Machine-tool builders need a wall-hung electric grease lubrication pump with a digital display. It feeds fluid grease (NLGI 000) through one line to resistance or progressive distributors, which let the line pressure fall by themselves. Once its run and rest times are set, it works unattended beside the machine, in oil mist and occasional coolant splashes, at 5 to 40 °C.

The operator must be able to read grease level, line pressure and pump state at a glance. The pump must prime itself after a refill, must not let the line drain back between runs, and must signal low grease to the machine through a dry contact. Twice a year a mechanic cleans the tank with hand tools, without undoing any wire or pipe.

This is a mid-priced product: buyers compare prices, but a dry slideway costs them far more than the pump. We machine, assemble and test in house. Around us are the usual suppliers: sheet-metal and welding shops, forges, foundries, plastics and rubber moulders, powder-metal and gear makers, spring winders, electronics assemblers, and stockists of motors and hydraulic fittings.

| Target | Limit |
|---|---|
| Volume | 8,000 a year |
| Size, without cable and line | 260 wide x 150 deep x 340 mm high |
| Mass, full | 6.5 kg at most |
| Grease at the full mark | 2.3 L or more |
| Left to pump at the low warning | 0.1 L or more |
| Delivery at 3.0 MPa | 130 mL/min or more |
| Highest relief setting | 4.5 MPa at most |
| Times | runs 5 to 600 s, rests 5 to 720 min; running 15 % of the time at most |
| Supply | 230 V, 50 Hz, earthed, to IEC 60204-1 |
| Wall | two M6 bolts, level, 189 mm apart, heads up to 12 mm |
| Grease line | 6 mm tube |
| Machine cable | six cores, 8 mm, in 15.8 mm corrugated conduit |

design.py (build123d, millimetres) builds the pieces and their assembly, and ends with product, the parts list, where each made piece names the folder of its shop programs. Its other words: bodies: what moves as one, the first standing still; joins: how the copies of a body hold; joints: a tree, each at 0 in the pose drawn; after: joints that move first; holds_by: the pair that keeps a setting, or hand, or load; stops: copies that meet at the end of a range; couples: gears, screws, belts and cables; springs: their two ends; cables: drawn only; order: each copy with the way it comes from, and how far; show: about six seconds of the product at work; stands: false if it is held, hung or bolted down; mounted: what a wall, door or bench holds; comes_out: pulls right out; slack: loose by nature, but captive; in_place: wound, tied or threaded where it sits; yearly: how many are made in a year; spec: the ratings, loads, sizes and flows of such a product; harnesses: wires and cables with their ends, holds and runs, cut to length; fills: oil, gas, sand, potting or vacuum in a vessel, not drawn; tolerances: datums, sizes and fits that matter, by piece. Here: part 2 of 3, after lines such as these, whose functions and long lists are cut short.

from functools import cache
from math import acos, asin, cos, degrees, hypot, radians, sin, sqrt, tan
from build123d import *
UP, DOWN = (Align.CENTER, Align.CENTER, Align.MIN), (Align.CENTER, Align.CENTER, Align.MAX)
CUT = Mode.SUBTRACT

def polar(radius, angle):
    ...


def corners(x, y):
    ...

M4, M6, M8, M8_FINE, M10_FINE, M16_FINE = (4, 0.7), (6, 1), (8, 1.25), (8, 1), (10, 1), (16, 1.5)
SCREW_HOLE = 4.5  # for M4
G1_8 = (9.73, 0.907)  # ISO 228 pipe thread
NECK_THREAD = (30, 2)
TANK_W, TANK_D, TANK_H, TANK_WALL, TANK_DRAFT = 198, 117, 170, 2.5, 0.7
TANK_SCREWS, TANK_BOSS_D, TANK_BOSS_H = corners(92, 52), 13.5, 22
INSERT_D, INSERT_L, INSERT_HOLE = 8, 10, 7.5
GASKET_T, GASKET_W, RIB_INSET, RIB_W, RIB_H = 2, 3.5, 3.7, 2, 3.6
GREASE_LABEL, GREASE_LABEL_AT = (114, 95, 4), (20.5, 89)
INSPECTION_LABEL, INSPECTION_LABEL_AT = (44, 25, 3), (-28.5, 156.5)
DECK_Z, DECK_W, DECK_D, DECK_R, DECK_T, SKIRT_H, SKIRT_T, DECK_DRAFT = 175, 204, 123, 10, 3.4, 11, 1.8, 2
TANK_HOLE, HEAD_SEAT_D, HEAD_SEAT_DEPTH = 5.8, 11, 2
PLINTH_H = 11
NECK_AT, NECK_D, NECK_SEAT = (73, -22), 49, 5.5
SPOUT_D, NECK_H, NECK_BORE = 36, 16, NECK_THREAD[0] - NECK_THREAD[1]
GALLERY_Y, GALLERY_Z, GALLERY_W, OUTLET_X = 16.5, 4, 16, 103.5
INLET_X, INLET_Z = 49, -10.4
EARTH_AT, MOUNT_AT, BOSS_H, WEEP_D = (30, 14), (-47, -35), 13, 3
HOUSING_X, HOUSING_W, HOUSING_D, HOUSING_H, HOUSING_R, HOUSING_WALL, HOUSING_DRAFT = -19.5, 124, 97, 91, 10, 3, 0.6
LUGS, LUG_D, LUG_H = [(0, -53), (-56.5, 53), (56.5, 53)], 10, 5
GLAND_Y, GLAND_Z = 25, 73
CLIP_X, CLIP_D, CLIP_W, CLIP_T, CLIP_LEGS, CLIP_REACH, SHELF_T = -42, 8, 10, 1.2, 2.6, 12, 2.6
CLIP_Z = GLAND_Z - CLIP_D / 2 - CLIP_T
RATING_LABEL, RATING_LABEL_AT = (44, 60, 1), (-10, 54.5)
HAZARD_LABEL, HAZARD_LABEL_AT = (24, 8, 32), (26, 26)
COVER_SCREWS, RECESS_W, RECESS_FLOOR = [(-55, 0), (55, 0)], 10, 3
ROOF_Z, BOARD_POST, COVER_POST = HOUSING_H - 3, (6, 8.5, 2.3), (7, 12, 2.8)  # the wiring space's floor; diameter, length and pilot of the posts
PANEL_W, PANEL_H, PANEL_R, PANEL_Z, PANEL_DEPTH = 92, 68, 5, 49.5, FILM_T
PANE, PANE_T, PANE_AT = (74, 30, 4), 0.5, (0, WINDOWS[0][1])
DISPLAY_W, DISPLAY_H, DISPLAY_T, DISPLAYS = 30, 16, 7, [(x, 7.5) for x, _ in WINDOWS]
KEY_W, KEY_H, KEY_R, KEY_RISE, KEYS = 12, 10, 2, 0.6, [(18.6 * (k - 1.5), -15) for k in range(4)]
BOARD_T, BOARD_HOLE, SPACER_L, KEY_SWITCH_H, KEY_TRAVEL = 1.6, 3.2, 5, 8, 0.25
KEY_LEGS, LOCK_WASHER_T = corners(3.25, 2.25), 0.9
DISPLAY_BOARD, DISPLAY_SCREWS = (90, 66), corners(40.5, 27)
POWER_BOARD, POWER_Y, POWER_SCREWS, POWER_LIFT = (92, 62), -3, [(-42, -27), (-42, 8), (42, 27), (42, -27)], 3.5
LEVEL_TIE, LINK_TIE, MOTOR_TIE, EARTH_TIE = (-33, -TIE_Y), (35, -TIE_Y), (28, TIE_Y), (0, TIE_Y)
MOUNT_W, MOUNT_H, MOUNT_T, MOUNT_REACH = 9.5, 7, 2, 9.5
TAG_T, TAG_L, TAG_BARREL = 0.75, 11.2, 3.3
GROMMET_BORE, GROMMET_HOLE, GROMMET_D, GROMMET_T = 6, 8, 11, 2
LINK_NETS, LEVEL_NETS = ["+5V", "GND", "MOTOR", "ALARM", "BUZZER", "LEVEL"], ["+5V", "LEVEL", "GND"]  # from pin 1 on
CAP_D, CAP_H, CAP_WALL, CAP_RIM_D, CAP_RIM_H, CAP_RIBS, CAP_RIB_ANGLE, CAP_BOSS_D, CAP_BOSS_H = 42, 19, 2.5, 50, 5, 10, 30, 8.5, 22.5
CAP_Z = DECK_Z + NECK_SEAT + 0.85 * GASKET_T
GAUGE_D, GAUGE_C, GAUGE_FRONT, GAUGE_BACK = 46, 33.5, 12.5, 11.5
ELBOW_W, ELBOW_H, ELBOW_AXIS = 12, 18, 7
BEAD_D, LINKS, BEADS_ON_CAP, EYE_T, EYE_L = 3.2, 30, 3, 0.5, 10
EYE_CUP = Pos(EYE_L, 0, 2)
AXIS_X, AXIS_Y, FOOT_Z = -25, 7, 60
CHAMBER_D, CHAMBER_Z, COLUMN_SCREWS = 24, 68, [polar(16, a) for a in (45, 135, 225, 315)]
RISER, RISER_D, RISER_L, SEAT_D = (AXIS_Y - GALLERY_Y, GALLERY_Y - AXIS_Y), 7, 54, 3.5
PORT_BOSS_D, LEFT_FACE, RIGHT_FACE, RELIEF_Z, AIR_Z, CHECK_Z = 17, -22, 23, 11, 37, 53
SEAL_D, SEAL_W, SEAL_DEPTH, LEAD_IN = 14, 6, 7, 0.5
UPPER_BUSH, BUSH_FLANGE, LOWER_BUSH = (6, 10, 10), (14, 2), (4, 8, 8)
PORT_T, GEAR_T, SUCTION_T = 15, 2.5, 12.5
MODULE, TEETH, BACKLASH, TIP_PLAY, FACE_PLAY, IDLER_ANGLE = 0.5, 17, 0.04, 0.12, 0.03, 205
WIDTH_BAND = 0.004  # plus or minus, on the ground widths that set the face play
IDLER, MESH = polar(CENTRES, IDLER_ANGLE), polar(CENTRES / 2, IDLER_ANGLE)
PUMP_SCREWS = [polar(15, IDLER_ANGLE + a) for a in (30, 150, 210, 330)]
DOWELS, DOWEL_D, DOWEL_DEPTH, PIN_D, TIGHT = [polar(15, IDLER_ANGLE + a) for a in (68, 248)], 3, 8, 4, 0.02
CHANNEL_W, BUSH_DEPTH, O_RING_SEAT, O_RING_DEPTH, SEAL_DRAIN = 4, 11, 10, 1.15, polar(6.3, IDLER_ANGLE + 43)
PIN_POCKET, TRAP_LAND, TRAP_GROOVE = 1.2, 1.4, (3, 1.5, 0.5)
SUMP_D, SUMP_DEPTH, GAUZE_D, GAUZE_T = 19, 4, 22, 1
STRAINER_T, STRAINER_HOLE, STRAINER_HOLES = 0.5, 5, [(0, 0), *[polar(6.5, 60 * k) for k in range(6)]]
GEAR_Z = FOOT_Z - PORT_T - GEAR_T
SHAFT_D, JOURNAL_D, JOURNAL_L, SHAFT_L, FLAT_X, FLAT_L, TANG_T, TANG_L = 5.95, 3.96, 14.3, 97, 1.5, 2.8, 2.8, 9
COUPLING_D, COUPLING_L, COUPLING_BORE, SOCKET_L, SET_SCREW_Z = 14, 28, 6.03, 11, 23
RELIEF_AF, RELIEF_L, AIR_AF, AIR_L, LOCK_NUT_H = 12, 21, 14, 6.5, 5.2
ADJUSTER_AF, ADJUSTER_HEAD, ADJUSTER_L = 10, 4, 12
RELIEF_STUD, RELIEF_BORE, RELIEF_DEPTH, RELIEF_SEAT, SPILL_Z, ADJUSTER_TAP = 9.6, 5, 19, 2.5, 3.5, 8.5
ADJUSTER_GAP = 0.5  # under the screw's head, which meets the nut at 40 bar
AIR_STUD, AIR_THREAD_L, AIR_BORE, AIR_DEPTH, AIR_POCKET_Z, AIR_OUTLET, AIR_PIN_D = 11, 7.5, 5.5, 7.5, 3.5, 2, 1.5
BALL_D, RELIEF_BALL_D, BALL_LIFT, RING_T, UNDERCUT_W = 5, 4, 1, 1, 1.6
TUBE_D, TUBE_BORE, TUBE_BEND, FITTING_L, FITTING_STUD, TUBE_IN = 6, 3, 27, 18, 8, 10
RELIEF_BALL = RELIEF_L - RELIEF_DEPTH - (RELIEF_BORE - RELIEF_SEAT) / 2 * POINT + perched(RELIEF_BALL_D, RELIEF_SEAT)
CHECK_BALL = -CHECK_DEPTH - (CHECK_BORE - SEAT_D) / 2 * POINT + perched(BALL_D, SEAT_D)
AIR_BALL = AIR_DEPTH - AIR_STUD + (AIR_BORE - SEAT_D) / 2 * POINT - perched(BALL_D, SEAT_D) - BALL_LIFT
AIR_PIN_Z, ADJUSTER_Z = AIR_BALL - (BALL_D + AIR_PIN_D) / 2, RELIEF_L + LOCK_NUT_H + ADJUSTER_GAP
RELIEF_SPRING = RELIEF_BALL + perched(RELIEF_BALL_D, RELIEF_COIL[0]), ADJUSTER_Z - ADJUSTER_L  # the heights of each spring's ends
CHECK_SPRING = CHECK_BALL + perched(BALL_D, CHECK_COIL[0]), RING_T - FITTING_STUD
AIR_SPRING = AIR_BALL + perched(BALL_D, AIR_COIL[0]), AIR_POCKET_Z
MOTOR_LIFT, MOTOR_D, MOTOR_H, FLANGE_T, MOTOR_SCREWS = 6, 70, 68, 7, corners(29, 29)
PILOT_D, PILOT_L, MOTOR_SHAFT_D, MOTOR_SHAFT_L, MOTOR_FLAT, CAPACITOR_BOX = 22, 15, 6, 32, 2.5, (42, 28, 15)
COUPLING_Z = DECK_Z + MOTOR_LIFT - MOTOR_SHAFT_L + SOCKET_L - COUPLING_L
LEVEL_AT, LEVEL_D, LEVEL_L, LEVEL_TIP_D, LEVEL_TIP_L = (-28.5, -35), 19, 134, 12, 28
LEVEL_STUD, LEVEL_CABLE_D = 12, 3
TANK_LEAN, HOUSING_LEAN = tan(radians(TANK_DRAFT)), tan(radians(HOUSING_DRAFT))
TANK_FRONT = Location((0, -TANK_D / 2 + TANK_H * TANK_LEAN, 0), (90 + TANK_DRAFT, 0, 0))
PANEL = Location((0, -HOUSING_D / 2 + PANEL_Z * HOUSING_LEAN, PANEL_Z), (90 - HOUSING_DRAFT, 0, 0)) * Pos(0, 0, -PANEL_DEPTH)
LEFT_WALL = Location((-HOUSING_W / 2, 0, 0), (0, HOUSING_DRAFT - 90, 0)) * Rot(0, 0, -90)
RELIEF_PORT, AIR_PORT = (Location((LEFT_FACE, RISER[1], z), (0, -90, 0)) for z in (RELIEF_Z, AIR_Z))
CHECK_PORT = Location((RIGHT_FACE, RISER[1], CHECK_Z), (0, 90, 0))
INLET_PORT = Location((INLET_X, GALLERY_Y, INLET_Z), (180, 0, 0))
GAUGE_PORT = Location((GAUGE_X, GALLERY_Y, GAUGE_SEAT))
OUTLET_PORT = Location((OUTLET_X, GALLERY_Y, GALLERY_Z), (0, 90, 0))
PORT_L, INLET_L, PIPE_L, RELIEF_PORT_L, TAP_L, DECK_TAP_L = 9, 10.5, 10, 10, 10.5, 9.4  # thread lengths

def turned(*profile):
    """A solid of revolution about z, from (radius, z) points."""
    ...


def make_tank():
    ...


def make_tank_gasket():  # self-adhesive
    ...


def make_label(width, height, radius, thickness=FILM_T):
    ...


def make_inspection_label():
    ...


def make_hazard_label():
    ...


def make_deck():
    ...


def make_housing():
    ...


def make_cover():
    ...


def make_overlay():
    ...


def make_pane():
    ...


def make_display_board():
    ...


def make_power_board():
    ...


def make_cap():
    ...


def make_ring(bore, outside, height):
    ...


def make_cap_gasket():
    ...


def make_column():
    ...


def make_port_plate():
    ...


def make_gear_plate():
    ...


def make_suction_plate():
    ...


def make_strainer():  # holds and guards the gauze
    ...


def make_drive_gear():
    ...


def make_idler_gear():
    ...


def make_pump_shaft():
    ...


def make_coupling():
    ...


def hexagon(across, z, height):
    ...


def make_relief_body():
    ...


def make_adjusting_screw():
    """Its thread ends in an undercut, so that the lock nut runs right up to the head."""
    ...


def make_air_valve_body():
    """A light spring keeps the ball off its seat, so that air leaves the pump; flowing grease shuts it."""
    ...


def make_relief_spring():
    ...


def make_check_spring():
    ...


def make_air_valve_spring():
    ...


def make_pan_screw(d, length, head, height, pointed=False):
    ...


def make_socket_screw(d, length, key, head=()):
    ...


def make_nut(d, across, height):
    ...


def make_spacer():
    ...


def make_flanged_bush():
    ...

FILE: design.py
def make_gauze():  # its mesh is drawn coarse
    steps = range(-8, 9, 2)
    with BuildPart() as gauze:
        with BuildSketch(Plane.XY.offset(GAUZE_T / 2)):
            Circle(SUMP_D / 2)
            with Locations([(x, y) for x in steps for y in steps if hypot(x, y) < SUMP_D / 2 - 1.2]):
                Rectangle(1.4, 1.4, mode=CUT)
        extrude(amount=0.1, both=True)
        add(make_ring(SUMP_D, GAUZE_D, GAUZE_T))
    return gauze.part


def make_cable_clip():
    loop, bend, end, upper = (CLIP_D + CLIP_T) / 2, 1 + CLIP_T / 2, CLIP_REACH + CLIP_W / 2, CLIP_LEGS - CLIP_T / 2
    fall = degrees(asin((loop + CLIP_T / 2 - upper - bend) / (loop + bend)))
    knee = polar(loop + bend, fall)[0]
    with BuildPart() as clip:
        with BuildLine(Plane.XZ):
            Line((end, CLIP_T / 2), (0, CLIP_T / 2))
            CenterArc((0, loop + CLIP_T / 2), loop, -90, -270 - fall)
            CenterArc((knee, upper + bend), bend, 180 - fall, 90 + fall)
            Line((knee, upper), (end, upper))
        with BuildSketch(Plane((end, 0, CLIP_T / 2), (0, 1, 0), (-1, 0, 0))):
            Rectangle(CLIP_W, CLIP_T)
        sweep()
        with Locations((CLIP_REACH, 0)):
            Cylinder(2.2, CLIP_W, mode=CUT)
        fillet(clip.edges().filter_by(Axis.Z).group_by(Axis.X)[-1], 4)
    return clip.part


def make_tie_mount():
    with BuildPart() as mount:
        with BuildSketch():
            SlotCenterPoint((MOUNT_REACH / 2, 0), (0, 0), MOUNT_W)
            Circle(SCREW_HOLE / 2, mode=CUT)
        extrude(amount=MOUNT_T)
        with Locations((MOUNT_REACH, 0)):
            Box(MOUNT_W, MOUNT_W, MOUNT_H, align=UP)
        fillet(mount.edges().group_by(Axis.Z)[-1], 1)
        with Locations((MOUNT_REACH, 0, MOUNT_T)):  # the tie's tunnel
            Box(5, MOUNT_W, MOUNT_H - 2 * MOUNT_T, align=UP, mode=CUT)
    return mount.part


def make_fitting():
    """Stud, sleeve and nut, as tightened on the tube."""
    with BuildPart() as fitting:
        Cylinder(M10_FINE[0] / 2, FITTING_STUD, align=DOWN)
        Cylinder(5, FITTING_L, align=UP)
        add([hexagon(14, 0, 5), hexagon(12, FITTING_L - 9, 9)])
        with Locations((0, 0, FITTING_L)):
            Cylinder(TUBE_D / 2, TUBE_IN, align=DOWN, mode=CUT)
            Cylinder(1.8, FITTING_L + FITTING_STUD, align=DOWN, mode=CUT)
    return fitting.part


def make_tube():
    reach = RING_T + FITTING_L - TUBE_IN
    run, rise = INLET_X - AXIS_X - RIGHT_FACE - reach, DECK_Z + INLET_Z - FOOT_Z - CHECK_Z - reach
    with BuildPart() as tube:
        with BuildLine(Plane.XZ):
            FilletPolyline((0, 0), (run, 0), (run, rise), radius=TUBE_BEND)
        with BuildSketch(Plane.YZ):
            Circle(TUBE_D / 2)
            Circle(TUBE_BORE / 2, mode=CUT)
        sweep()
    return tube.part


def make_shaft_seal():
    r, rim = SHAFT_D / 2, SEAL_D / 2
    return turned((rim, 0), (rim, SEAL_W), (rim - 1.2, SEAL_W), (rim - 1.2, 2), (r + 2, 2), (r + 2, SEAL_W - 0.4), (r + 1.4, SEAL_W - 0.4), (r, SEAL_W - 2), (r + 1.4, 2), (r + 1.4, 0))


LEAD_OUTLET = Location((CAPACITOR_BOX[0] / 2, 0, MOTOR_H + CAPACITOR_BOX[2] / 2), (0, 90, 0))


def make_motor_grommet():
    bore, neck, rim = GROMMET_BORE / 2, GROMMET_HOLE / 2, GROMMET_D / 2
    with BuildPart() as grommet:
        add(turned((bore, -GROMMET_T), (neck, -GROMMET_T), (neck, 0), (rim, 0), (rim, GROMMET_T), (bore, GROMMET_T)))
        fillet(grommet.edges().group_by(Axis.Z)[-1], 1)
    return grommet.part


def make_motor_stator():  # without its windings and bearings
    with BuildPart() as stator:
        Cylinder(MOTOR_D / 2 - 0.5, MOTOR_H, align=UP)
        fillet(stator.edges().group_by(Axis.Z)[-1], 4)
        with BuildSketch():
            RectangleRounded(MOTOR_D, MOTOR_D, 6)
            with Locations(MOTOR_SCREWS):
                Circle(SCREW_HOLE / 2, mode=CUT)
        extrude(amount=FLANGE_T)
        Cylinder(PILOT_D / 2 - 0.02, PILOT_L, align=DOWN)
        chamfer(stator.edges().group_by(Axis.Z)[0], 1)
        with Locations((0, 0, MOTOR_H)):
            Box(*CAPACITOR_BOX, align=UP)
        with Locations(LEAD_OUTLET):
            Cylinder(GROMMET_HOLE / 2, GROMMET_T, align=DOWN, mode=CUT)
        add(rotor_blank(0.04), mode=CUT)
    return stator.part


def rotor_blank(play=0):
    r = MOTOR_SHAFT_D / 2 + play
    return turned((0, -MOTOR_SHAFT_L), (r - 0.5, -MOTOR_SHAFT_L), (r, 0.5 - MOTOR_SHAFT_L), (r, 15 - play), (17 + play, 15 - play), (17 + play, 50 + play), (0, 50 + play))


def make_motor_rotor():
    with BuildPart() as rotor:
        add(rotor_blank())
        with Locations((MOTOR_FLAT, 0, -MOTOR_SHAFT_L)):
            Box(1, MOTOR_SHAFT_D, SOCKET_L + 4, align=(Align.MIN, Align.CENTER, Align.MIN), mode=CUT)
    return rotor.part


def make_level_probe():
    r, tip = LEVEL_D / 2, LEVEL_TIP_D / 2
    return turned((0, LEVEL_STUD), (4, LEVEL_STUD), (4, 0), (r, 0), (r, LEVEL_TIP_L - LEVEL_L), (tip, LEVEL_TIP_L - LEVEL_L), (tip, 1 - LEVEL_L), (tip - 1, -LEVEL_L), (0, -LEVEL_L))


def make_earth_tag():
    with BuildPart() as tag:
        add(make_ring(4.3, 8, TAG_T))
        with Locations((3, 0)):
            Box(4, 2.8, TAG_T, align=(Align.MIN, Align.CENTER, Align.MIN))
        with Locations(Location((TAG_L, 0, TAG_BARREL / 2), (0, -90, 0))):
            add(make_ring(1.8, TAG_BARREL, 5))
    return tag.part


def make_gland():
    with BuildPart() as gland:
        add(turned((0, -10), (8, -10), (8, 0), (12.5, 0), (12.5, 2.5), (10, 4), (10, 11), (11, 11), (11, 25), (10, 25), (10, 26), (11, 26), (11, 29), (0, 29)))
        add(hexagon(20.2, 5, 6))
        add(turned((0, -10), (6, -10), (6, 8), (8.1, 8), (8.1, 29), (0, 29)), mode=CUT)
        with BuildPart(mode=Mode.PRIVATE) as rib:
            Cylinder(1.4, 12, align=UP)
            fillet(rib.edges().filter_by(GeomType.CIRCLE), 1)
        with Locations((0, 0, 12)), PolarLocations(10.4, 8, 22.5):
            add(rib.part)
        with Locations((0, 0, 18)), PolarLocations(11, 2):  # windows of the conduit's catch
            Box(3, 5, 7, mode=CUT)
    return gland.part


DIAL = Location((0, 4 - GAUGE_FRONT, GAUGE_C), (90, 0, 0))
GAUGE_VENT = Pos(0, 1, GAUGE_C + GAUGE_D / 2 - 2)


def make_gauge_case():  # without its movement
    r, back = GAUGE_D / 2, 4 - GAUGE_FRONT - GAUGE_BACK
    with BuildPart() as case:
        add(turned((0, back), (r - 4, back), (r - 2.5, back + 1.5), (r - 2.5, -2), (r, -2), (r, 2), (r - 1, 3.5), (r - 2.5, 4), (r - 4, 3.5), (r - 4, -0.5), (0, -0.5)))
        add(DIAL.inverse() * make_gauge_window(), mode=CUT)
        with Locations(DIAL.inverse() * GAUGE_VENT):
            Cylinder(2, 4, align=DOWN, mode=CUT)
    return DIAL * case.part


def make_gauge_stem():
    with BuildPart() as stem:
        add(hexagon(10, 0, GAUGE_C / 2))
        Cylinder(G1_8[0] / 2, FITTING_STUD, align=DOWN)
        Cylinder(1, FITTING_STUD, align=DOWN, mode=CUT)
        add(make_gauge_case(), mode=CUT)
    return stem.part


def make_gauge_bung():
    with BuildPart() as bung:
        with Locations(GAUGE_VENT * Pos(0, 0, -2)):
            Cylinder(5.5, 2.8, align=UP)
        fillet(bung.edges().group_by(Axis.Z)[-1], 1)
        add(make_gauge_case(), mode=CUT)
        with Locations(GAUGE_VENT):
            Cylinder(2, 4, align=DOWN)
    return bung.part


def make_gauge_dial():
    with BuildPart() as dial:
        Cylinder(GAUGE_D / 2 - 4, 0.5, align=DOWN)
        for count, length, width in ((51, 1.6, 0.25), (11, 3.2, 0.5)):
            with PolarLocations(GAUGE_D / 2 - 9 + length / 2, count, -45, 270, endpoint=True):
                Box(length, width, 0.5, mode=CUT)
        with Locations((-4, -11), (4, -11)):  # the movement's screws
            Cylinder(1.5, 0.6, align=UP)
    return DIAL * dial.part


def make_gauge_window():
    return DIAL * Pos(0, 0, 1.8) * Cylinder(GAUGE_D / 2 - 3, 1.2, align=UP, mode=Mode.PRIVATE)


def make_gauge_pointer():
    with BuildPart() as pointer:
        with BuildSketch(Plane.XY.offset(0.8)):
            Circle(2.3)
            Polygon((-9, -1.3), (15, -0.25), (15, 0.25), (-9, 1.3), align=None, rotation=225)
        extrude(amount=0.6)
        Cylinder(0.8, 1, align=UP)
    return DIAL * pointer.part


NUT_Z = ELBOW_H - ELBOW_AXIS


def make_elbow():
    with BuildPart() as elbow:
        with Locations((ELBOW_W / 2, 0, -ELBOW_AXIS)):
            Box(ELBOW_W, ELBOW_W, ELBOW_H, align=UP)
        chamfer(elbow.edges(), 0.6)
        with Locations(Rot(0, 90, 0)):
            Cylinder(G1_8[0] / 2, FITTING_STUD, align=DOWN)
            with Locations((0, 0, ELBOW_W / 2)):
                Cylinder(2, FITTING_STUD + ELBOW_W / 2, align=DOWN, mode=CUT)
        with Locations((ELBOW_W / 2, 0, NUT_Z)):
            add(turned((0, 0), (5, 0), (5, -7), (3.8, -7), (3.05, -8), (3.05, -9), (2.2, -9), (2.2, -NUT_Z - 2.5), (0, -NUT_Z - 2.5)), mode=CUT)
    return elbow.part


def make_sleeve():
    return turned((3.05, -8), (3.8, -7), (3.8, -5), (3.05, -4))


def make_tube_nut():
    with BuildPart() as nut:
        add(turned((0, -5), (5, -5), (5, 1), (4.2, 1.8), (4.2, 5), (0, 5)))
        add(hexagon(10, 5, 4))
        add(turned((0, -5), (3.8, -5), (3.05, -4), (3.05, 8.5), (3.5, 9), (0, 9)), mode=CUT)
    return nut.part


def make_display_digits():
    with BuildPart() as digits:
        with Locations((0, 0, DISPLAY_T - 1)):
            Box(DISPLAY_W - 2, DISPLAY_H - 3, 0.5, align=UP)
        with BuildSketch(Plane.XY.offset(DISPLAY_T - 0.5)):
            for x in (-10, 0, 10):
                with Locations([(x + 0.15 * y, y) for y in (-4.6, 0, 4.6)]):
                    SlotOverall(4, 0.9)
                with Locations([(x + side + 0.15 * y, y) for side in (-2.5, 2.5) for y in (-2.3, 2.3)]):
                    SlotOverall(3.9, 0.9, rotation=81.5)
                with Locations((x + 3.4, -4.6)):
                    Circle(0.55)
        extrude(amount=0.5)
    return digits.part


def make_display():  # without its twelve leads
    with BuildPart() as display:
        Box(DISPLAY_W, DISPLAY_H, DISPLAY_T, align=UP)
        add(make_display_digits(), mode=CUT)
    return display.part


def make_key_button():
    with BuildPart() as button:
        with Locations((0, 0, KEY_SWITCH_H)):
            Cylinder(1.75, KEY_SWITCH_H - 2.7, align=DOWN)
        chamfer(button.edges().group_by(Axis.Z)[-1], 0.15)
    return button.part


def make_key_switch():
    with BuildPart() as switch:
        Box(6, 6, 3.5, align=UP)
        with Locations((0, 0, 2.2)):
            Cylinder(1.85, 2, align=UP, mode=CUT)
        with Locations(corners(2.3, 2.3)):  # the pegs that rivet its cover on
            Cylinder(0.4, 3.7, align=UP)
        with Locations([(x, y, 1.3) for x, y in KEY_LEGS]):
            Box(0.5, 0.7, 4.8, align=DOWN)
    return switch.part


def make_chain_eye():
    with BuildPart() as eye:
        add(make_ring(5.3, 9.5, EYE_T))
        with Locations((3.5, 0)):
            Box(EYE_L - 3, 3, EYE_T, align=(Align.MIN, Align.CENTER, Align.MIN))
        with Locations(EYE_CUP):
            Sphere(1.95)
    return eye.part


CAP_EYE, DECK_EYE = Location((*NECK_AT, CAP_Z + CAP_BOSS_H), (0, 0, -66)), Location((*TANK_SCREWS[3], DECK_Z), (0, 0, -45))
CHAIN_HANG = [(79, -44, 203), (80, -52, 194), (81, -61, 179), (81.5, -64, 165), (83, -64, 147), (90.5, -63, 139), (98, -62, 149), (100.5, -62, 169)]
CHAIN = Edge.make_spline([(CAP_EYE * EYE_CUP).position, *map(Vector, CHAIN_HANG), (DECK_EYE * EYE_CUP).position])
BEADS = [CHAIN.location_at(k / LINKS) for k in range(LINKS + 1)]
DECK, COLUMN = Pos(0, 0, DECK_Z), Pos(AXIS_X, AXIS_Y, FOOT_Z)
HOUSING, MOTOR = Pos(HOUSING_X, 0, DECK_Z + PLINTH_H), Pos(AXIS_X, AXIS_Y, DECK_Z + MOTOR_LIFT)
SEAM, GEARS = HOUSING * Pos(0, 0, HOUSING_H), Pos(AXIS_X, AXIS_Y, GEAR_Z)
FRONT = HOUSING * PANEL
DISPLAY_FACE = FRONT * Pos(0, 0, PANEL_DEPTH - HOUSING_WALL - SPACER_L)
ROOF, GROMMET, MOUNT = HOUSING * Pos(0, 0, ROOF_Z), MOTOR * LEAD_OUTLET, DECK * Location((*MOUNT_AT, BOSS_H), (0, 0, 180))
POWER = ROOF * Pos(0, POWER_Y, POWER_LIFT)
RELIEF, AIR, CHECK = COLUMN * RELIEF_PORT * Pos(0, 0, RING_T), COLUMN * AIR_PORT * Pos(0, 0, RING_T), COLUMN * CHECK_PORT
GAUGE, ELBOW = DECK * GAUGE_PORT, DECK * Pos(OUTLET_X, GALLERY_Y, GALLERY_Z)
OUTLET, LEVEL = ELBOW * Pos(ELBOW_W / 2, 0, NUT_Z), DECK * Pos(*LEVEL_AT, -DECK_T)
GLAND, EARTH = HOUSING * LEFT_WALL * Pos(-GLAND_Y, GLAND_Z), DECK * Location((*EARTH_AT, BOSS_H), (0, 0, 90))
CLIP = HOUSING * Location((CLIP_X, GLAND_Y, CLIP_Z), (0, 0, 90))
DRIVE = Rot(0, 0, IDLER_ANGLE)
FLIP = Rot(180, 0, 0)

if __name__ == "__main__":
    tank_screw, lug_screw, boss_screw = make_pan_screw(5, 12, 9.5, 3.7), make_pan_screw(4, 12, 8, 3.1), make_pan_screw(4, 8, 8, 3.1)
    tapping_screw, cover_screw = make_pan_screw(2.9, 9.5, 5.5, 2.4, True), make_pan_screw(3.5, 13, 6.6, 2.9, True)
    cap_head = [(2, 0), (3.5, 0), (3.5, 3.6), (3.1, 4)]
    pump_screw, column_screw = make_socket_screw(4, 40, 3, cap_head), make_socket_screw(4, 12, 3, cap_head)
    motor_screw, panel_screw = make_socket_screw(4, 16, 3, cap_head), make_socket_screw(3, 16, 2, [(1.5, -1.86), (3.36, 0)])
    insert, washer, spacer, board_nut = make_ring(5, INSERT_D, INSERT_L), make_ring(5.3, 10, 1), make_spacer(), make_nut(3, 5.5, 2.4)
    port_ring, fitting, ball, dowel = make_ring(10.2, 13.5, RING_T), make_fitting(), Sphere(BALL_D / 2), Cylinder(DOWEL_D / 2, 24, align=UP)
    display, digits, eye, bead = make_display(), make_display_digits(), make_chain_eye(), Sphere(BEAD_D / 2)
    key_switch, key_button, lock_washer = make_key_switch(), make_key_button(), make_ring(4.1, 7.6, LOCK_WASHER_T)
    motor_seats = [MOTOR * Pos(x, y, FLANGE_T) for x, y in MOTOR_SCREWS]
    column_seats = [DECK * Pos(AXIS_X + x, AXIS_Y + y) for x, y in COLUMN_SCREWS]
    pump_seats = [GEARS * Pos(x, y, -SUCTION_T - STRAINER_T) * FLIP for x, y in PUMP_SCREWS]
    earth_seat, on_washer = EARTH * Pos(0, 0, TAG_T), Pos(0, 0, LOCK_WASHER_T)
    assembly = Compound(children=[
        Pos() * make_tank(),  # Tank-1
        *[Pos(x, y, TANK_H - INSERT_L) * insert for x, y in TANK_SCREWS],  # Insert
        DECK * Pos(0, 0, -DECK_T - GASKET_T) * make_tank_gasket(),  # Tank gasket-1
        TANK_FRONT * Pos(*GREASE_LABEL_AT) * make_label(*GREASE_LABEL),  # Grease label-1
        TANK_FRONT * Pos(*INSPECTION_LABEL_AT) * make_inspection_label(),  # Inspection label-1
        DECK * make_deck(),  # Deck-1
        *[DECK * Pos(x, y, -HEAD_SEAT_DEPTH) * tank_screw for x, y in TANK_SCREWS[:3]],  # Tank screw
        DECK_EYE * Pos(0, 0, EYE_T) * tank_screw,  # Tank screw-4
        *[DECK_EYE * Pos(0, 0, z) * washer for z in (-2, -1)],  # Washer
        HOUSING * make_housing(),  # Housing-1
        *[HOUSING * Pos(x, y, LUG_H) * lug_screw for x, y in LUGS],  # Housing screw
        HOUSING * LEFT_WALL * Pos(-RATING_LABEL_AT[0], RATING_LABEL_AT[1]) * make_label(*RATING_LABEL),  # Rating label-1
        HOUSING * LEFT_WALL * Pos(-HAZARD_LABEL_AT[0], HAZARD_LABEL_AT[1]) * make_hazard_label(),  # Hazard label-1
        GLAND * make_gland(),  # Conduit gland-1
        GLAND * Pos(0, 0, -HOUSING_WALL) * FLIP * make_nut(16, 19, 2.8),  # Gland nut-1
        SEAM * make_cover(),  # Cover-1
        *[SEAM * Pos(x, y, RECESS_FLOOR) * cover_screw for x, y in COVER_SCREWS],  # Cover screw
        CLIP * make_cable_clip(),  # Cable clip-1
        CLIP * Pos(CLIP_REACH, 0, CLIP_LEGS) * cover_screw,  # Clip screw-1
        POWER * make_power_board(),  # Power board-1
        *[POWER * Pos(x, y, BOARD_T) * tapping_screw for x, y in POWER_SCREWS],  # Tapping screw
        FRONT * make_overlay(),  # Overlay-1
        FRONT * Pos(*PANE_AT, -PANE_T) * make_pane(),  # Pane-1
        DISPLAY_FACE * Pos(0, 0, -BOARD_T) * make_display_board(),  # Display board-1
        *[DISPLAY_FACE * Pos(x, y) * display for x, y in DISPLAYS],  # Display
        *[DISPLAY_FACE * Pos(x, y) * digits for x, y in DISPLAYS],  # LED digits
        *[DISPLAY_FACE * Pos(x, y) * key_switch for x, y in KEYS],  # Key switch
        *[DISPLAY_FACE * Pos(x, y) * key_button for x, y in KEYS],  # Key button
        *[FRONT * Pos(x, y) * panel_screw for x, y in DISPLAY_SCREWS],  # Panel screw
        *[DISPLAY_FACE * Pos(x, y) * spacer for x, y in DISPLAY_SCREWS],  # Spacer
        *[DISPLAY_FACE * Pos(x, y, -BOARD_T) * FLIP * board_nut for x, y in DISPLAY_SCREWS],  # Board nut
        Pos(*NECK_AT, (DECK_Z + NECK_SEAT + CAP_Z - GASKET_T) / 2) * make_cap_gasket(),  # Cap gasket-1
        Pos(*NECK_AT, CAP_Z) * make_cap(),  # Filler cap-1
        CAP_EYE * Pos(0, 0, EYE_T + 0.2) * make_pan_screw(3.5, 9.5, 6.7, 2.8, True),  # Cap screw-1
        *[place * eye for place in (CAP_EYE, DECK_EYE)],  # Chain eye
        *[place * bead for place in BEADS[1:-1]],  # Chain bead
        GAUGE * make_gauge_stem(),  # Gauge stem-1
        GAUGE * make_gauge_case(),  # Gauge case-1
        GAUGE * make_gauge_bung(),  # Gauge bung-1
        GAUGE * make_gauge_dial(),  # Gauge dial-1
        GAUGE * make_gauge_window(),  # Gauge window-1
        GAUGE * make_gauge_pointer(),  # Gauge pointer-1
        ELBOW * make_elbow(),  # Outlet elbow-1
        OUTLET * make_sleeve(),  # Outlet sleeve-1
        OUTLET * make_tube_nut(),  # Outlet nut-1
        MOTOR * make_motor_stator(),  # Motor stator-1
        MOTOR * DRIVE * make_motor_rotor(),  # Motor rotor-1
        GROMMET * make_motor_grommet(),  # Motor grommet-1
        *[seat * on_washer * motor_screw for seat in motor_seats],  # Motor screw
        EARTH * make_earth_tag(),  # Earth tag-1
        *[seat * lock_washer for seat in (earth_seat, *motor_seats, *column_seats, *pump_seats)],  # Spring washer
        earth_seat * on_washer * boss_screw,  # Earth screw-1
        LEVEL * make_level_probe(),  # Level switch-1
        DECK * Pos(*LEVEL_AT) * make_nut(8, 13, 4),  # Thin nut-1
        MOUNT * make_tie_mount(),  # Tie mount-1
        MOUNT * Pos(0, 0, MOUNT_T) * boss_screw,  # Mount screw-1
        COLUMN * make_column(),  # Column-1
        *[seat * on_washer * column_screw for seat in column_seats],  # Column screw
        COLUMN * Pos(0, 0, CHAMBER_Z) * make_flanged_bush(),  # Upper bush-1
        COLUMN * Pos(0, 0, SEAL_DEPTH) * FLIP * make_shaft_seal(),  # Shaft seal-1
        COLUMN * Pos(0, 0, -PORT_T) * make_port_plate(),  # Port plate-1
        COLUMN * Pos(0, 0, -BUSH_DEPTH) * make_ring(*LOWER_BUSH),  # Lower bush-1
        COLUMN * Pos(*RISER, -O_RING_DEPTH / 2) * Torus(4.25, 0.75),  # O-ring-1
        GEARS * make_gear_plate(),  # Gear plate-1
        GEARS * Pos(0, 0, -SUCTION_T) * make_suction_plate(),  # Suction plate-1
        GEARS * Pos(0, 0, -SUCTION_T) * make_gauze(),  # Gauze-1
        GEARS * Pos(0, 0, -SUCTION_T - STRAINER_T) * make_strainer(),  # Strainer-1
        *[seat * on_washer * pump_screw for seat in pump_seats],  # Pump screw
        *[GEARS * Pos(x, y, 0.3) * dowel for x, y in DOWELS],  # Dowel
        GEARS * Pos(*IDLER, -PIN_POCKET / 2) * Cylinder(PIN_D / 2, 16, align=UP),  # Stub pin-1
        GEARS * Pos(0, 0, FACE_PLAY / 2) * DRIVE * make_drive_gear(),  # Drive gear-1
        GEARS * Pos(*IDLER, FACE_PLAY / 2) * DRIVE * make_idler_gear(),  # Idler gear-1
        COLUMN * Pos(0, 0, LOWER_BUSH[2] - BUSH_DEPTH - JOURNAL_L) * DRIVE * make_pump_shaft(),  # Pump shaft-1
        Pos(AXIS_X, AXIS_Y, COUPLING_Z) * DRIVE * make_coupling(),  # Coupling-1
        Pos(AXIS_X, AXIS_Y, COUPLING_Z) * DRIVE * Location((7.5, 0, SET_SCREW_Z), (0, 90, 0)) * make_socket_screw(4, 5, 2),  # Set screw-1
        COLUMN * RELIEF_PORT * make_ring(8.2, 11.5, RING_T),  # Relief ring-1
        RELIEF * make_relief_body(),  # Relief valve body-1
        RELIEF * Pos(0, 0, RELIEF_BALL) * Sphere(RELIEF_BALL_D / 2),  # Relief ball-1
        RELIEF * Pos(0, 0, RELIEF_SPRING[0]) * make_relief_spring(),  # Relief spring-1
        RELIEF * Pos(0, 0, ADJUSTER_Z) * make_adjusting_screw(),  # Adjusting screw-1
        RELIEF * Pos(0, 0, RELIEF_L) * make_nut(M6[0], 10, LOCK_NUT_H),  # Lock nut-1
        *[port * port_ring for port in (COLUMN * AIR_PORT, CHECK, DECK * INLET_PORT)],  # Port ring
        AIR * make_air_valve_body(),  # Air valve body-1
        AIR * Pos(0, 0, AIR_BALL) * ball,  # Ball-1
        AIR * Pos(0, 0, AIR_SPRING[0]) * make_air_valve_spring(),  # Air valve spring-1
        AIR * Location((0, 4, AIR_PIN_Z), (90, 0, 0)) * make_ring(0.9, AIR_PIN_D, 8),  # Spring pin-1
        CHECK * Pos(0, 0, CHECK_BALL) * ball,  # Ball-2
        CHECK * Pos(0, 0, CHECK_SPRING[0]) * make_check_spring(),  # Check spring-1
        *[port * Pos(0, 0, RING_T) * fitting for port in (CHECK, DECK * INLET_PORT)],  # Tube fitting
        Pos((CHECK * Pos(0, 0, RING_T + FITTING_L - TUBE_IN)).position) * make_tube(),  # Delivery tube-1
    ])


def at(place, x=0, y=0, z=0):
    return [round(v, 3) for v in (place * Pos(x, y, z)).position]


def thread(size, male, start, end):
    point = lambda p: list(p) if isinstance(p, (tuple, list)) else [0, 0, p]
    return {"male": male, "d": size[0], "pitch": size[1], "from": point(start), "to": point(end)}


def made(folder, material, finish, **more):
    return {"folder": folder, "material": material, "finish": finish, **more}


def bought(name, material, finish, **more):
    return {"bought": name, "material": material, "finish": finish, **more}


def ground_width(x, width, bores):
    return {"datums": [[x, 0, 0], *[[*bore, width / 2] for bore in bores]], "features": [{"at": [x, 0, width], "place": WIDTH_BAND, "ra": 0.4}]}


def put(*copies, way=None, travel=30):
    return {"put": list(copies), **({"from": way, "travel": travel} if way else {})}


def copies(name, count, first=1):
    return [f"{name}-{k}" for k in range(first, first + count)]


def via(*points):
    return [at(ROOF, *point) for point in points]


def socket(ref, after):
    return {"board": "Power board-1", "ref": ref, "after": after}


def roof_tie(place, bundle, after):
    return {"tie": "Housing-1", "at": at(ROOF, *place, bundle / 2), "along": X, "after": after}


X, Y, Z, LEFT, BELOW = [1, 0, 0], [0, 1, 0], [0, 0, 1], [-1, 0, 0], [0, 0, -1]
AHEAD, BEHIND = [0, -1, HOUSING_LEAN], [0, 1, -HOUSING_LEAN]
GREY = "#8d96a3"
MOTOR_NAME = "closed capacitor motor 230 V, 80 W, 2700 rpm, 0.14 Nm, clockwise, S2 10 min and S3 20 %, class F, frame 70, with built-in capacitor and thermal protector"
GAUGE_NAME = "liquid-filled pressure gauge 40, 0 to 100 bar, R1/8 below"
DISPLAY_NAME = "LED display 3 digits 0.40 in, red, common cathode, 5 V 0.1 W"
KEY_NAME, KEY_JOINTS = "tactile switch 6 x 6 x 8, through-hole, 1.6 N", ["set key", "up key", "down key", "reset key"]
ELBOW_NAME = "compression elbow R1/8, 6 mm tube, with sleeve and M10x1 nut, 100 bar"
NECK_FEMALE = thread(NECK_THREAD, False, (*NECK_AT, NECK_H), (*NECK_AT, NECK_SEAT - 3))
CAP_MALE = thread(NECK_THREAD, True, 0, CAP_H - CAP_WALL - 3)
ADJUSTER_TURN = 360 * ADJUSTER_GAP / M6[1]
STUD = thread(M10_FINE, True, 0, -FITTING_STUD)

# ---- Wiring: 5 V along the front of the roof, mains along its rear
BOARD_ON, HEAD_ON, ON_SITE = "Tapping screw-1", "Housing screw-1", "Cap screw-1"  # the steps after which wires are connected
LINK_CORES = list(zip(LINK_NETS, ("red", "black", "yellow", "orange", "violet", "white"), (0.1, 0.1, 0.01, 0.01, 0.01, 0.01)))
LEVEL_CORES = list(zip(LEVEL_NETS, ("brown", "black", "blue")))
MACHINE_CORES = [
    ("L", "mains.1", "brown", 0.5), ("N", "mains.2", "blue", 0.5), ("PE", "earth.4", "green-yellow", 0),
    ("COM", "alarm.3", "black", 0.5), ("NC", "alarm.2", "grey", 0.5), ("NO", "alarm.1", "white", 0.5)]

DISPLAY_LINK = {  # plugged to the display board before that goes into the housing
    "name": "Display link", "after": "Key switch-4",
    "ends": {"display": {"board": "Display board-1", "ref": "J1"}, "power": socket("J4", BOARD_ON)},
    "holds": {"tie": roof_tie(LINK_TIE, 4.2, BOARD_ON)},
    "runs": [["display", 76, *via((43, -19, -38), (50, -25, -22), (52, -34, -4)), "tie", 41, *via((18, -38, 9), (12, -35, 18)), "power"]],
    "wires": [[net, f"display.{pin}", f"power.{pin}", f"AWG24 {colour}", amps] for pin, (net, colour, amps) in enumerate(LINK_CORES, 1)],
}
LEVEL_LEAD = {  # the mount keeps it below the display board and off the motor
    "name": "Level lead", "after": "Mount screw-1",
    "ends": {
        "probe": {"on": "Level switch-1", "by": "lead", "at": at(LEVEL, z=LEVEL_STUD), "out": Z},
        "strip": {"by": "strip", "at": at(ROOF, LEVEL_TIE[0] + 15, LEVEL_TIE[1], 2), "along": X},
        "power": {**socket("J5", HEAD_ON), "fitted_in_place": True}},  # its crimped contacts pass the deck and the M8 nut before the plug's housing goes on
    "holds": {"mount": {"tie": "Tie mount-1", "at": at(MOUNT, MOUNT_REACH, 0, MOUNT_H + LEVEL_CABLE_D / 2), "along": X}, "tie": roof_tie(LEVEL_TIE, LEVEL_CABLE_D, HEAD_ON)},
    "runs": [["probe", 36, "mount", 110, *via((-52, -35, -62), (-54, -37, -14)), "tie", 15, "strip", 33, *via((-8, -39, 9), (-5, -36, 18)), "power"]],
    "cables": [{"kind": "3x0.14 PUR sensor cable", "d": LEVEL_CABLE_D, "from": "probe", "to": "strip", "cores": [[net, str(pin), str(pin), colour, 0.01] for pin, (net, colour) in enumerate(LEVEL_CORES, 1)]}],
    "wires": [[net, f"strip.{pin}", f"power.{pin}", f"0.14 mm2 {colour}", 0.01] for pin, (net, colour) in enumerate(LEVEL_CORES, 1)],
}
MOTOR_LEADS = {  # with the deck's earth bond; the motor's frame is earthed through its bare seat
    "name": "Motor and earth", "after": "Motor screw-1",
    "ends": {
        "motor": {"on": "Motor stator-1", "by": "lead", "at": at(GROMMET, z=-GROMMET_T), "out": X}, "power": socket("J2", HEAD_ON),
        "deck": {"on": "Deck-1", "drawn": "Earth tag-1", "by": "ring M4", "at": at(EARTH, TAG_L, 0, TAG_BARREL / 2), "out": Y}, "earth": socket("J1", HEAD_ON)},
    "holds": {"tie": roof_tie(MOTOR_TIE, 5.6, HEAD_ON), "earth tie": roof_tie(EARTH_TIE, 2.6, HEAD_ON)},
    "runs": [
        {"via": ["motor", 86, *via((40, 11, -15), (51, 26, -3), (45, 36, 4)), "tie"], "cover": "sleeve"}, ["tie", 38, *via((8, 39, 9)), "power"],
        ["deck", 118, *via((51, 35, -72), (53, 39, -8)), "tie", 28, "earth tie", 43, *via((-10, 42, 1.5), (-20, 42, 5)), "earth"]],
    "wires": [
        ["L_MOTOR", "motor.1", "power.1", "0.75 mm2 silicone brown", 0.4], ["N", "motor.2", "power.2", "0.75 mm2 silicone blue", 0.4],
        ["PE", "deck.1", "earth.3", "1 mm2 green-yellow"]],
}
MACHINE_CABLE = {  # the fitter's cable for supply and alarm, drawn as far as the conduit's seat in the gland
    "name": "Machine cable", "after": ON_SITE,
    "ends": {
        "conduit": {"by": "open", "at": at(GLAND, z=8), "out": X}, "strip": {"by": "strip", "at": at(HOUSING, CLIP_X + 19, GLAND_Y + 2.5, GLAND_Z), "along": [*polar(1, 20), 0]},
        "mains": socket("J1", ON_SITE), "earth": socket("J1", ON_SITE), "alarm": socket("J3", ON_SITE)},
    "holds": {"clip": {"by": "Cable clip-1", "at": at(HOUSING, CLIP_X, GLAND_Y, GLAND_Z), "along": X}},
    "runs": [
        ["conduit", 27.3, "clip", 19.3, "strip", 40, *via((-16, 28, -10), (-19, 33, 0)), "mains"],
        {"via": ["strip", 79, *via((-12, 31, -11), (-10, 35, 1), (-10, 37, 12), (-2, 37, 18), (15, 39, 16)), "alarm"], "dressed": True},  # over the motor's leads
        ["strip", 85, *via((-15, 34, -18), (-33, 39, -11), (-51, 39, 4)), "earth"]],  # the earth core is the longest, and lets go last
    "cables": [{"kind": "6x0.75 oil-resistant cable", "d": CLIP_D, "from": "conduit", "to": "strip", "cores": [[net, str(k), str(k), colour, amps] for k, (net, _, colour, amps) in enumerate(MACHINE_CORES, 1)]}],
    "wires": [[net, f"strip.{k}", pin, f"0.75 mm2 {colour}", amps] for k, (net, pin, colour, amps) in enumerate(MACHINE_CORES, 1)],
}

product = {
    "name": "Timer-controlled grease lubrication pump, 3 L",
    "yearly": 8000,
    "pieces": {
        "Tank": made("tank", "copolyester", "clear"),
        "Tank gasket": made("tank_gasket", "rubber NBR", "black rubber"),
        "Grease label": made("grease_label", "PET", "#f3e52a plastic"),
        "Rating label": made("rating_label", "PET", "#34373b plastic"),
        "Hazard label": made("hazard_label", "PET", "#f3e52a plastic"),
        "Inspection label": made("inspection_label", "PET", "white plastic"),
        "Deck": made("deck", "aluminium A380", f"{GREY} paint", threads=[NECK_FEMALE, *[thread(G1_8, False, at(port), at(port, z=-PIPE_L)) for port in (GAUGE_PORT, OUTLET_PORT)]]),
        "Housing": made("housing", "ABS V0", f"{GREY} plastic"),
        "Cover": made("cover", "ABS V0", f"{GREY} plastic"),
        "Overlay": made("overlay", "PET", "#f7a233 plastic"),
        "Pane": made("pane", "PET", "clear"),
        "Display board": made("display_board", "FR4", "green"),
        "Power board": made("power_board", "FR4", "green"),
        "Filler cap": made("filler_cap", "PP", "#fb9a2e plastic", threads=[CAP_MALE]),
        "Cap gasket": made("cap_gasket", "rubber NBR", "black rubber"),
        "Column": made("column", "aluminium A356", "aluminium"),
        "Port plate": made("port_plate", "sintered steel", "grey steel"),
        "Gear plate": made("gear_plate", "sintered steel", "grey steel"),
        "Suction plate": made("suction_plate", "sintered steel", "grey steel"),
        "Strainer": made("strainer", "stainless steel 304", "stainless steel"),
        "Drive gear": made("drive_gear", "case-hardening steel 16MnCr5", "steel"),
        "Idler gear": made("idler_gear", "case-hardening steel 16MnCr5", "steel"),
        "Pump shaft": made("pump_shaft", "steel C45", "blackened steel"),
        "Coupling": made("coupling", "free-cutting steel 11SMnPb30", "blackened steel"),
        "Relief valve body": made("relief_body", "brass C360", "brass", threads=[thread(M8_FINE, True, -UNDERCUT_W, -RELIEF_STUD), thread(M6, False, RELIEF_L, RELIEF_L - ADJUSTER_TAP)]),
        "Adjusting screw": made("adjusting_screw", "brass C360", "brass", threads=[thread(M6, True, -UNDERCUT_W, -ADJUSTER_L)]),
        "Air valve body": made("air_valve_body", "brass C360", "brass", threads=[thread(M10_FINE, True, -UNDERCUT_W, -AIR_THREAD_L)]),
        "Air valve spring": made("air_valve_spring", "spring steel", "steel"),
        "Relief spring": made("relief_spring", "spring steel", "steel"),
        "Check spring": made("check_spring", "spring steel", "steel"),
        "Motor stator": bought(MOTOR_NAME, "aluminium", "aluminium", grams=880),
        "Motor rotor": bought(MOTOR_NAME, "steel", "steel", grams=260),
        "Motor grommet": bought(MOTOR_NAME, "rubber NBR", "black rubber"),
        "Gauge stem": bought(GAUGE_NAME, "brass", "brass", threads=[{**thread(G1_8, True, 0, -FITTING_STUD), "taper": "1:16"}]),
        "Gauge case": bought(GAUGE_NAME, "stainless steel 304", "chrome", grams=70),
        "Gauge bung": bought(GAUGE_NAME, "rubber NBR", "black rubber"),
        "Gauge dial": bought(GAUGE_NAME, "aluminium", "white paint"),
        "Gauge window": bought(GAUGE_NAME, "PC", "clear"),
        "Gauge pointer": bought(GAUGE_NAME, "aluminium", "black paint"),
        "Level switch": bought("capacitive level switch for grease, M8, probe 134, 5 to 24 V DC, 10 mA, NPN", "PP", "white plastic", grams=40, threads=[thread(M8, True, 0, 12)]),
        "Gauze": bought("rimmed filter disc 22 x 1, stainless gauze of 0.12 mm aperture", "stainless steel 304", "stainless steel"),
        "Cable clip": bought("nylon P-clip 8 mm, 10 wide, M4, black", "PA6", "black plastic", grams=0.75, flexible=True),
        "Tie mount": bought("nylon cable tie mount 19 x 9.5 x 7, for an M4 screw", "PA6", "white plastic"),
        "Spring pin": bought("slotted spring pin ISO 8752 1.5 x 8, heavy duty", "spring steel", "blackened steel"),
        "Display": bought(DISPLAY_NAME, "PBT", "#55585c plastic"),
        "LED digits": bought(DISPLAY_NAME, "epoxy", "white plastic"),
        "Key switch": bought(KEY_NAME, "PA6", "black plastic"),
        "Key button": bought(KEY_NAME, "acetal (POM)", "grey plastic"),
        "Conduit gland": bought("conduit gland M16 x 1.5 for 15.8 mm corrugated conduit, nylon", "PA6", "black plastic", threads=[thread(M16_FINE, True, 0, -10)]),
        "Gland nut": bought("hex lock nut M16x1.5, 19 across flats, 2.8 high", "brass", "nickel", threads=[thread(M16_FINE, False, 0, 2.8)]),
        "Outlet elbow": bought(ELBOW_NAME, "brass", "brass", threads=[{**thread(G1_8, True, 0, (-FITTING_STUD, 0, 0)), "taper": "1:16"}, thread(M10_FINE, False, (ELBOW_W / 2, 0, NUT_Z), (ELBOW_W / 2, 0, NUT_Z - 7))]),
        "Outlet sleeve": bought(ELBOW_NAME, "brass", "brass"),
        "Outlet nut": bought(ELBOW_NAME, "brass", "brass", threads=[thread(M10_FINE, True, 1, -5)]),
        "Tube fitting": bought("compression fitting M10x1, 6 mm tube, straight, 100 bar", "brass", "brass", threads=[STUD]),
        "Delivery tube": bought("nylon tube 6 x 3, heat-formed, 80 bar", "PA6", "#d9dacb plastic"),
        "Port ring": bought("flat sealing ring DIN 7603 10 x 13.5 x 1, copper, for M10", "copper", "copper"),
        "Relief ring": bought("flat sealing ring DIN 7603 8 x 11.5 x 1, copper, for M8", "copper", "copper"),
        "Shaft seal": bought("rotary shaft seal 6 x 14 x 6, type A, nbr", "rubber NBR", "black rubber"),
        "Upper bush": bought("flanged sintered bush 6 x 10 x 10, flange 14 x 2", "sintered bronze", "bronze"),
        "Lower bush": bought("sintered bronze bush 4 x 8 x 8", "sintered bronze", "bronze"),
        "Stub pin": bought("hardened dowel pin 4 m6 x 16, steel, ISO 8734", "bearing steel 100Cr6", "steel"),
        "Chain eye": bought("eye end for 3.2 mm bead chain", "stainless steel 304", "chrome"),
        "Chain bead": bought("bead of a 3.2 mm bead chain", "stainless steel 304", "chrome"),
        "Insert": bought("self-tapping threaded insert M5, outside M8 x 1, 10 long", "brass", "brass", threads=[thread((5, 0.8), False, INSERT_L, 0), thread((INSERT_D, -1), True, INSERT_L, 0)]),
        "Spacer": bought("hexagon standoff M3 x 5, female-female, 5.5 across flats, brass", "brass", "nickel", threads=[thread((3, 0.5), False, 0, SPACER_L)]),
        "Earth tag": bought("crimp ring terminal M4, 0.5-1.5 mm2", "copper, tinned", "tin"),
        "Spring washer": bought("spring lock washer M4, DIN 127 B, 4.1 x 7.6 x 0.9", "spring steel", "zinc steel"),
        "O-ring": {"bought": "ORING 7x1.5", "material": "rubber NBR"},
        **{name: {"bought": size} for name, size in {
            "Tank screw": "ISO7045 M5x12", "Housing screw": "ISO7045 M4x12", "Motor screw": "ISO4762 M4x16", "Earth screw": "ISO7045 M4x8", "Mount screw": "ISO7045 M4x8",
            "Pump screw": "ISO4762 M4x40", "Column screw": "ISO4762 M4x12", "Panel screw": "ISO10642 M3x16", "Set screw": "ISO4026 M4x5",
            "Tapping screw": "TAPPING 2.9x9.5", "Cap screw": "TAPPING 3.5x9.5", "Cover screw": "TAPPING 3.5x13", "Clip screw": "TAPPING 3.5x13",
            "Board nut": "ISO4032 M3", "Lock nut": "ISO4032 M6", "Thin nut": "ISO4035 M8",
            "Washer": "ISO7089 M5", "Dowel": "ISO2338 3x24", "Ball": "BALL 5", "Relief ball": "BALL 4"}.items()},
    },
    "bodies": {
        "frame": ["Deck-1"],
        "drive": ["Motor rotor-1", "Coupling-1", "Set screw-1", "Pump shaft-1", "Drive gear-1"],
        "idler": ["Idler gear-1"],
        "relief ball": ["Relief ball-1"],
        "air ball": ["Ball-1"],
        "check ball": ["Ball-2"],
        "adjuster": ["Adjusting screw-1"],
        "locknut": ["Lock nut-1"],
        "pointer": ["Gauge pointer-1"],
        "cap": ["Filler cap-1", "Cap screw-1"],
        **{key: [button] for key, button in zip(KEY_JOINTS, copies("Key button", 4))},
        "swivel": ["Chain eye-1", *copies("Chain bead", BEADS_ON_CAP)],
    },
    "joins": [
        *[[dowel, "Port plate-1", "press"] for dowel in copies("Dowel", 2)],
        *[[part, "Display board-1", "solder"] for part in copies("Display", 2) + copies("Key switch", 4)],
        *[["Delivery tube-1", fitting, "crimp"] for fitting in copies("Tube fitting", 2)],  # each nut closes a sleeve on the tube
        ["Stub pin-1", "Port plate-1", "press"], ["Spring pin-1", "Air valve body-1", "press"], ["Gauge bung-1", "Gauge case-1", "press"],
        # Bushes and seal are sold oversize for their seats, and drawn at the seats' sizes
        ["Lower bush-1", "Port plate-1", "press"], ["Upper bush-1", "Column-1", "press"], ["Shaft seal-1", "Column-1", "press"],
        *[[film, "Housing-1", "glue"] for film in ("Overlay-1", "Rating label-1", "Hazard label-1")], ["Pane-1", "Overlay-1", "glue"],
        ["Grease label-1", "Tank-1", "glue"], ["Inspection label-1", "Tank-1", "glue"], ["Tank gasket-1", "Deck-1", "glue"],
    ],
    "joints": [
        {"name": "motor", "type": "hinge", "on": "frame", "moves": "drive", "at": at(GEARS), "axis": Z},
        {"name": "idler", "type": "hinge", "on": "frame", "moves": "idler", "at": at(GEARS, *IDLER), "axis": Z},
        {"name": "check", "type": "slide", "on": "frame", "moves": "check ball", "at": at(CHECK, z=CHECK_BALL), "axis": X, "range": [0, BALL_LIFT], "holds_by": "load"},
        {"name": "relief", "type": "slide", "on": "frame", "moves": "relief ball", "at": at(RELIEF, z=RELIEF_BALL), "axis": LEFT, "range": [0, BALL_LIFT], "holds_by": "load"},
        {"name": "air", "type": "slide", "on": "frame", "moves": "air ball", "at": at(AIR, z=AIR_BALL), "axis": LEFT, "range": [0, BALL_LIFT], "holds_by": "load"},
        {"name": "setting", "type": "screw", "on": "frame", "moves": "adjuster", "at": at(RELIEF), "axis": LEFT, "pitch": M6[1], "range": [-ADJUSTER_TURN, 720], "after": {"locknut": ADJUSTER_TURN}, "holds_by": ["Lock nut-1", "Relief valve body-1"]},  # 40 to 15 bar
        {"name": "locknut", "type": "screw", "on": "adjuster", "moves": "locknut", "at": at(RELIEF), "axis": LEFT, "pitch": M6[1], "range": [0, ADJUSTER_TURN]},
        {"name": "pointer", "type": "hinge", "on": "frame", "moves": "pointer", "at": at(GAUGE * DIAL), "axis": Y, "range": [0, 270], "holds_by": "load"},
        {"name": "cap", "type": "screw", "on": "frame", "moves": "cap", "at": [*NECK_AT, CAP_Z], "axis": Z, "pitch": NECK_THREAD[1], "range": [0, 1620], "comes_out": True, "holds_by": ["Cap gasket-1", "Filler cap-1"]},
        {"name": "swivel", "type": "hinge", "on": "cap", "moves": "swivel", "at": at(CAP_EYE), "axis": Z, "slack": True},
        *[{"name": key, "type": "slide", "on": "frame", "moves": key, "at": at(DISPLAY_FACE, *place, KEY_SWITCH_H), "axis": BEHIND, "range": [0, KEY_TRAVEL]} for key, place in zip(KEY_JOINTS, KEYS)],
    ],
    "stops": [
        {"joint": "check", "at": 0, "between": ["Ball-2", "Column-1"]},
        {"joint": "relief", "at": 0, "between": ["Relief ball-1", "Relief valve body-1"]},
        {"joint": "air", "at": 0, "between": ["Ball-1", "Spring pin-1"]},
        {"joint": "air", "at": BALL_LIFT, "between": ["Ball-1", "Air valve body-1"]},
        {"joint": "locknut", "at": ADJUSTER_TURN, "between": ["Lock nut-1", "Adjusting screw-1"]},
        {"joint": "setting", "at": -ADJUSTER_TURN, "between": ["Lock nut-1", "Relief valve body-1"]},
    ],
    "couples": [{"follows": "idler", "drive": "motor", "ratio": -1, "between": ["Idler gear-1", "Drive gear-1"]}],
    "springs": [
        {"copy": "Relief spring-1", "from": ["relief ball", at(RELIEF, z=RELIEF_SPRING[0])], "to": ["adjuster", at(RELIEF, z=RELIEF_SPRING[1])]},
        {"copy": "Check spring-1", "from": ["check ball", at(CHECK, z=CHECK_SPRING[0])], "to": ["frame", at(CHECK, z=CHECK_SPRING[1])]},
        {"copy": "Air valve spring-1", "from": ["air ball", at(AIR, z=AIR_SPRING[0])], "to": ["frame", at(AIR, z=AIR_SPRING[1])]},
    ],
    "cables": [
        {"d": 0.8, "finish": "stainless steel", "through": [["frame" if k > BEADS_ON_CAP else "swivel", at(bead), list(bead.z_axis.direction)] for k, bead in enumerate(BEADS)]},
    ],
    "harnesses": [DISPLAY_LINK, LEVEL_LEAD, MOTOR_LEADS, MACHINE_CABLE],
    "order": [
        put("Deck-1"), put("Tank gasket-1", "Port ring-3", way=BELOW), put("Tube fitting-2", way=BELOW),
        {"group": "gear set", "steps": [
            put("Port plate-1"), put("Lower bush-1", "O-ring-1", way=Z), put("Stub pin-1", "Dowel-1", "Dowel-2", way=BELOW), put("Pump shaft-1", way=Z),
            put("Gear plate-1", way=BELOW), put("Drive gear-1", way=BELOW), put("Idler gear-1", way=BELOW)]},
        {"group": "air valve", "steps": [put("Air valve body-1"), put("Air valve spring-1", way=X), put("Ball-1", way=X), put("Spring pin-1", way=Y)]},
        {"group": "adjuster", "steps": [put("Adjusting screw-1"), put("Lock nut-1", way=X)]},
        {"group": "pump", "steps": [
            put("Column-1"), put("Upper bush-1", way=Z, travel=60), put("Shaft seal-1", way=BELOW), put("@gear set", way=BELOW, travel=90),
            put("Suction plate-1", way=BELOW), put("Gauze-1", way=BELOW), put("Strainer-1", way=BELOW), put(*copies("Spring washer", 4, 10), way=BELOW), put(*copies("Pump screw", 4), way=BELOW, travel=45),
            put("Relief ring-1", "Port ring-1", way=LEFT), put("@air valve", way=LEFT), put("Relief valve body-1", way=LEFT), put("Relief ball-1", way=LEFT), put("Relief spring-1", way=LEFT), put("@adjuster", way=LEFT),
            put("Ball-2", "Port ring-2", way=X), put("Check spring-1", way=X), put("Tube fitting-1", way=X), put("Delivery tube-1", way=X)]},
        put("@pump", way=BELOW, travel=40), put(*copies("Spring washer", 4, 6), way=Z), put(*copies("Column screw", 4), way=Z),
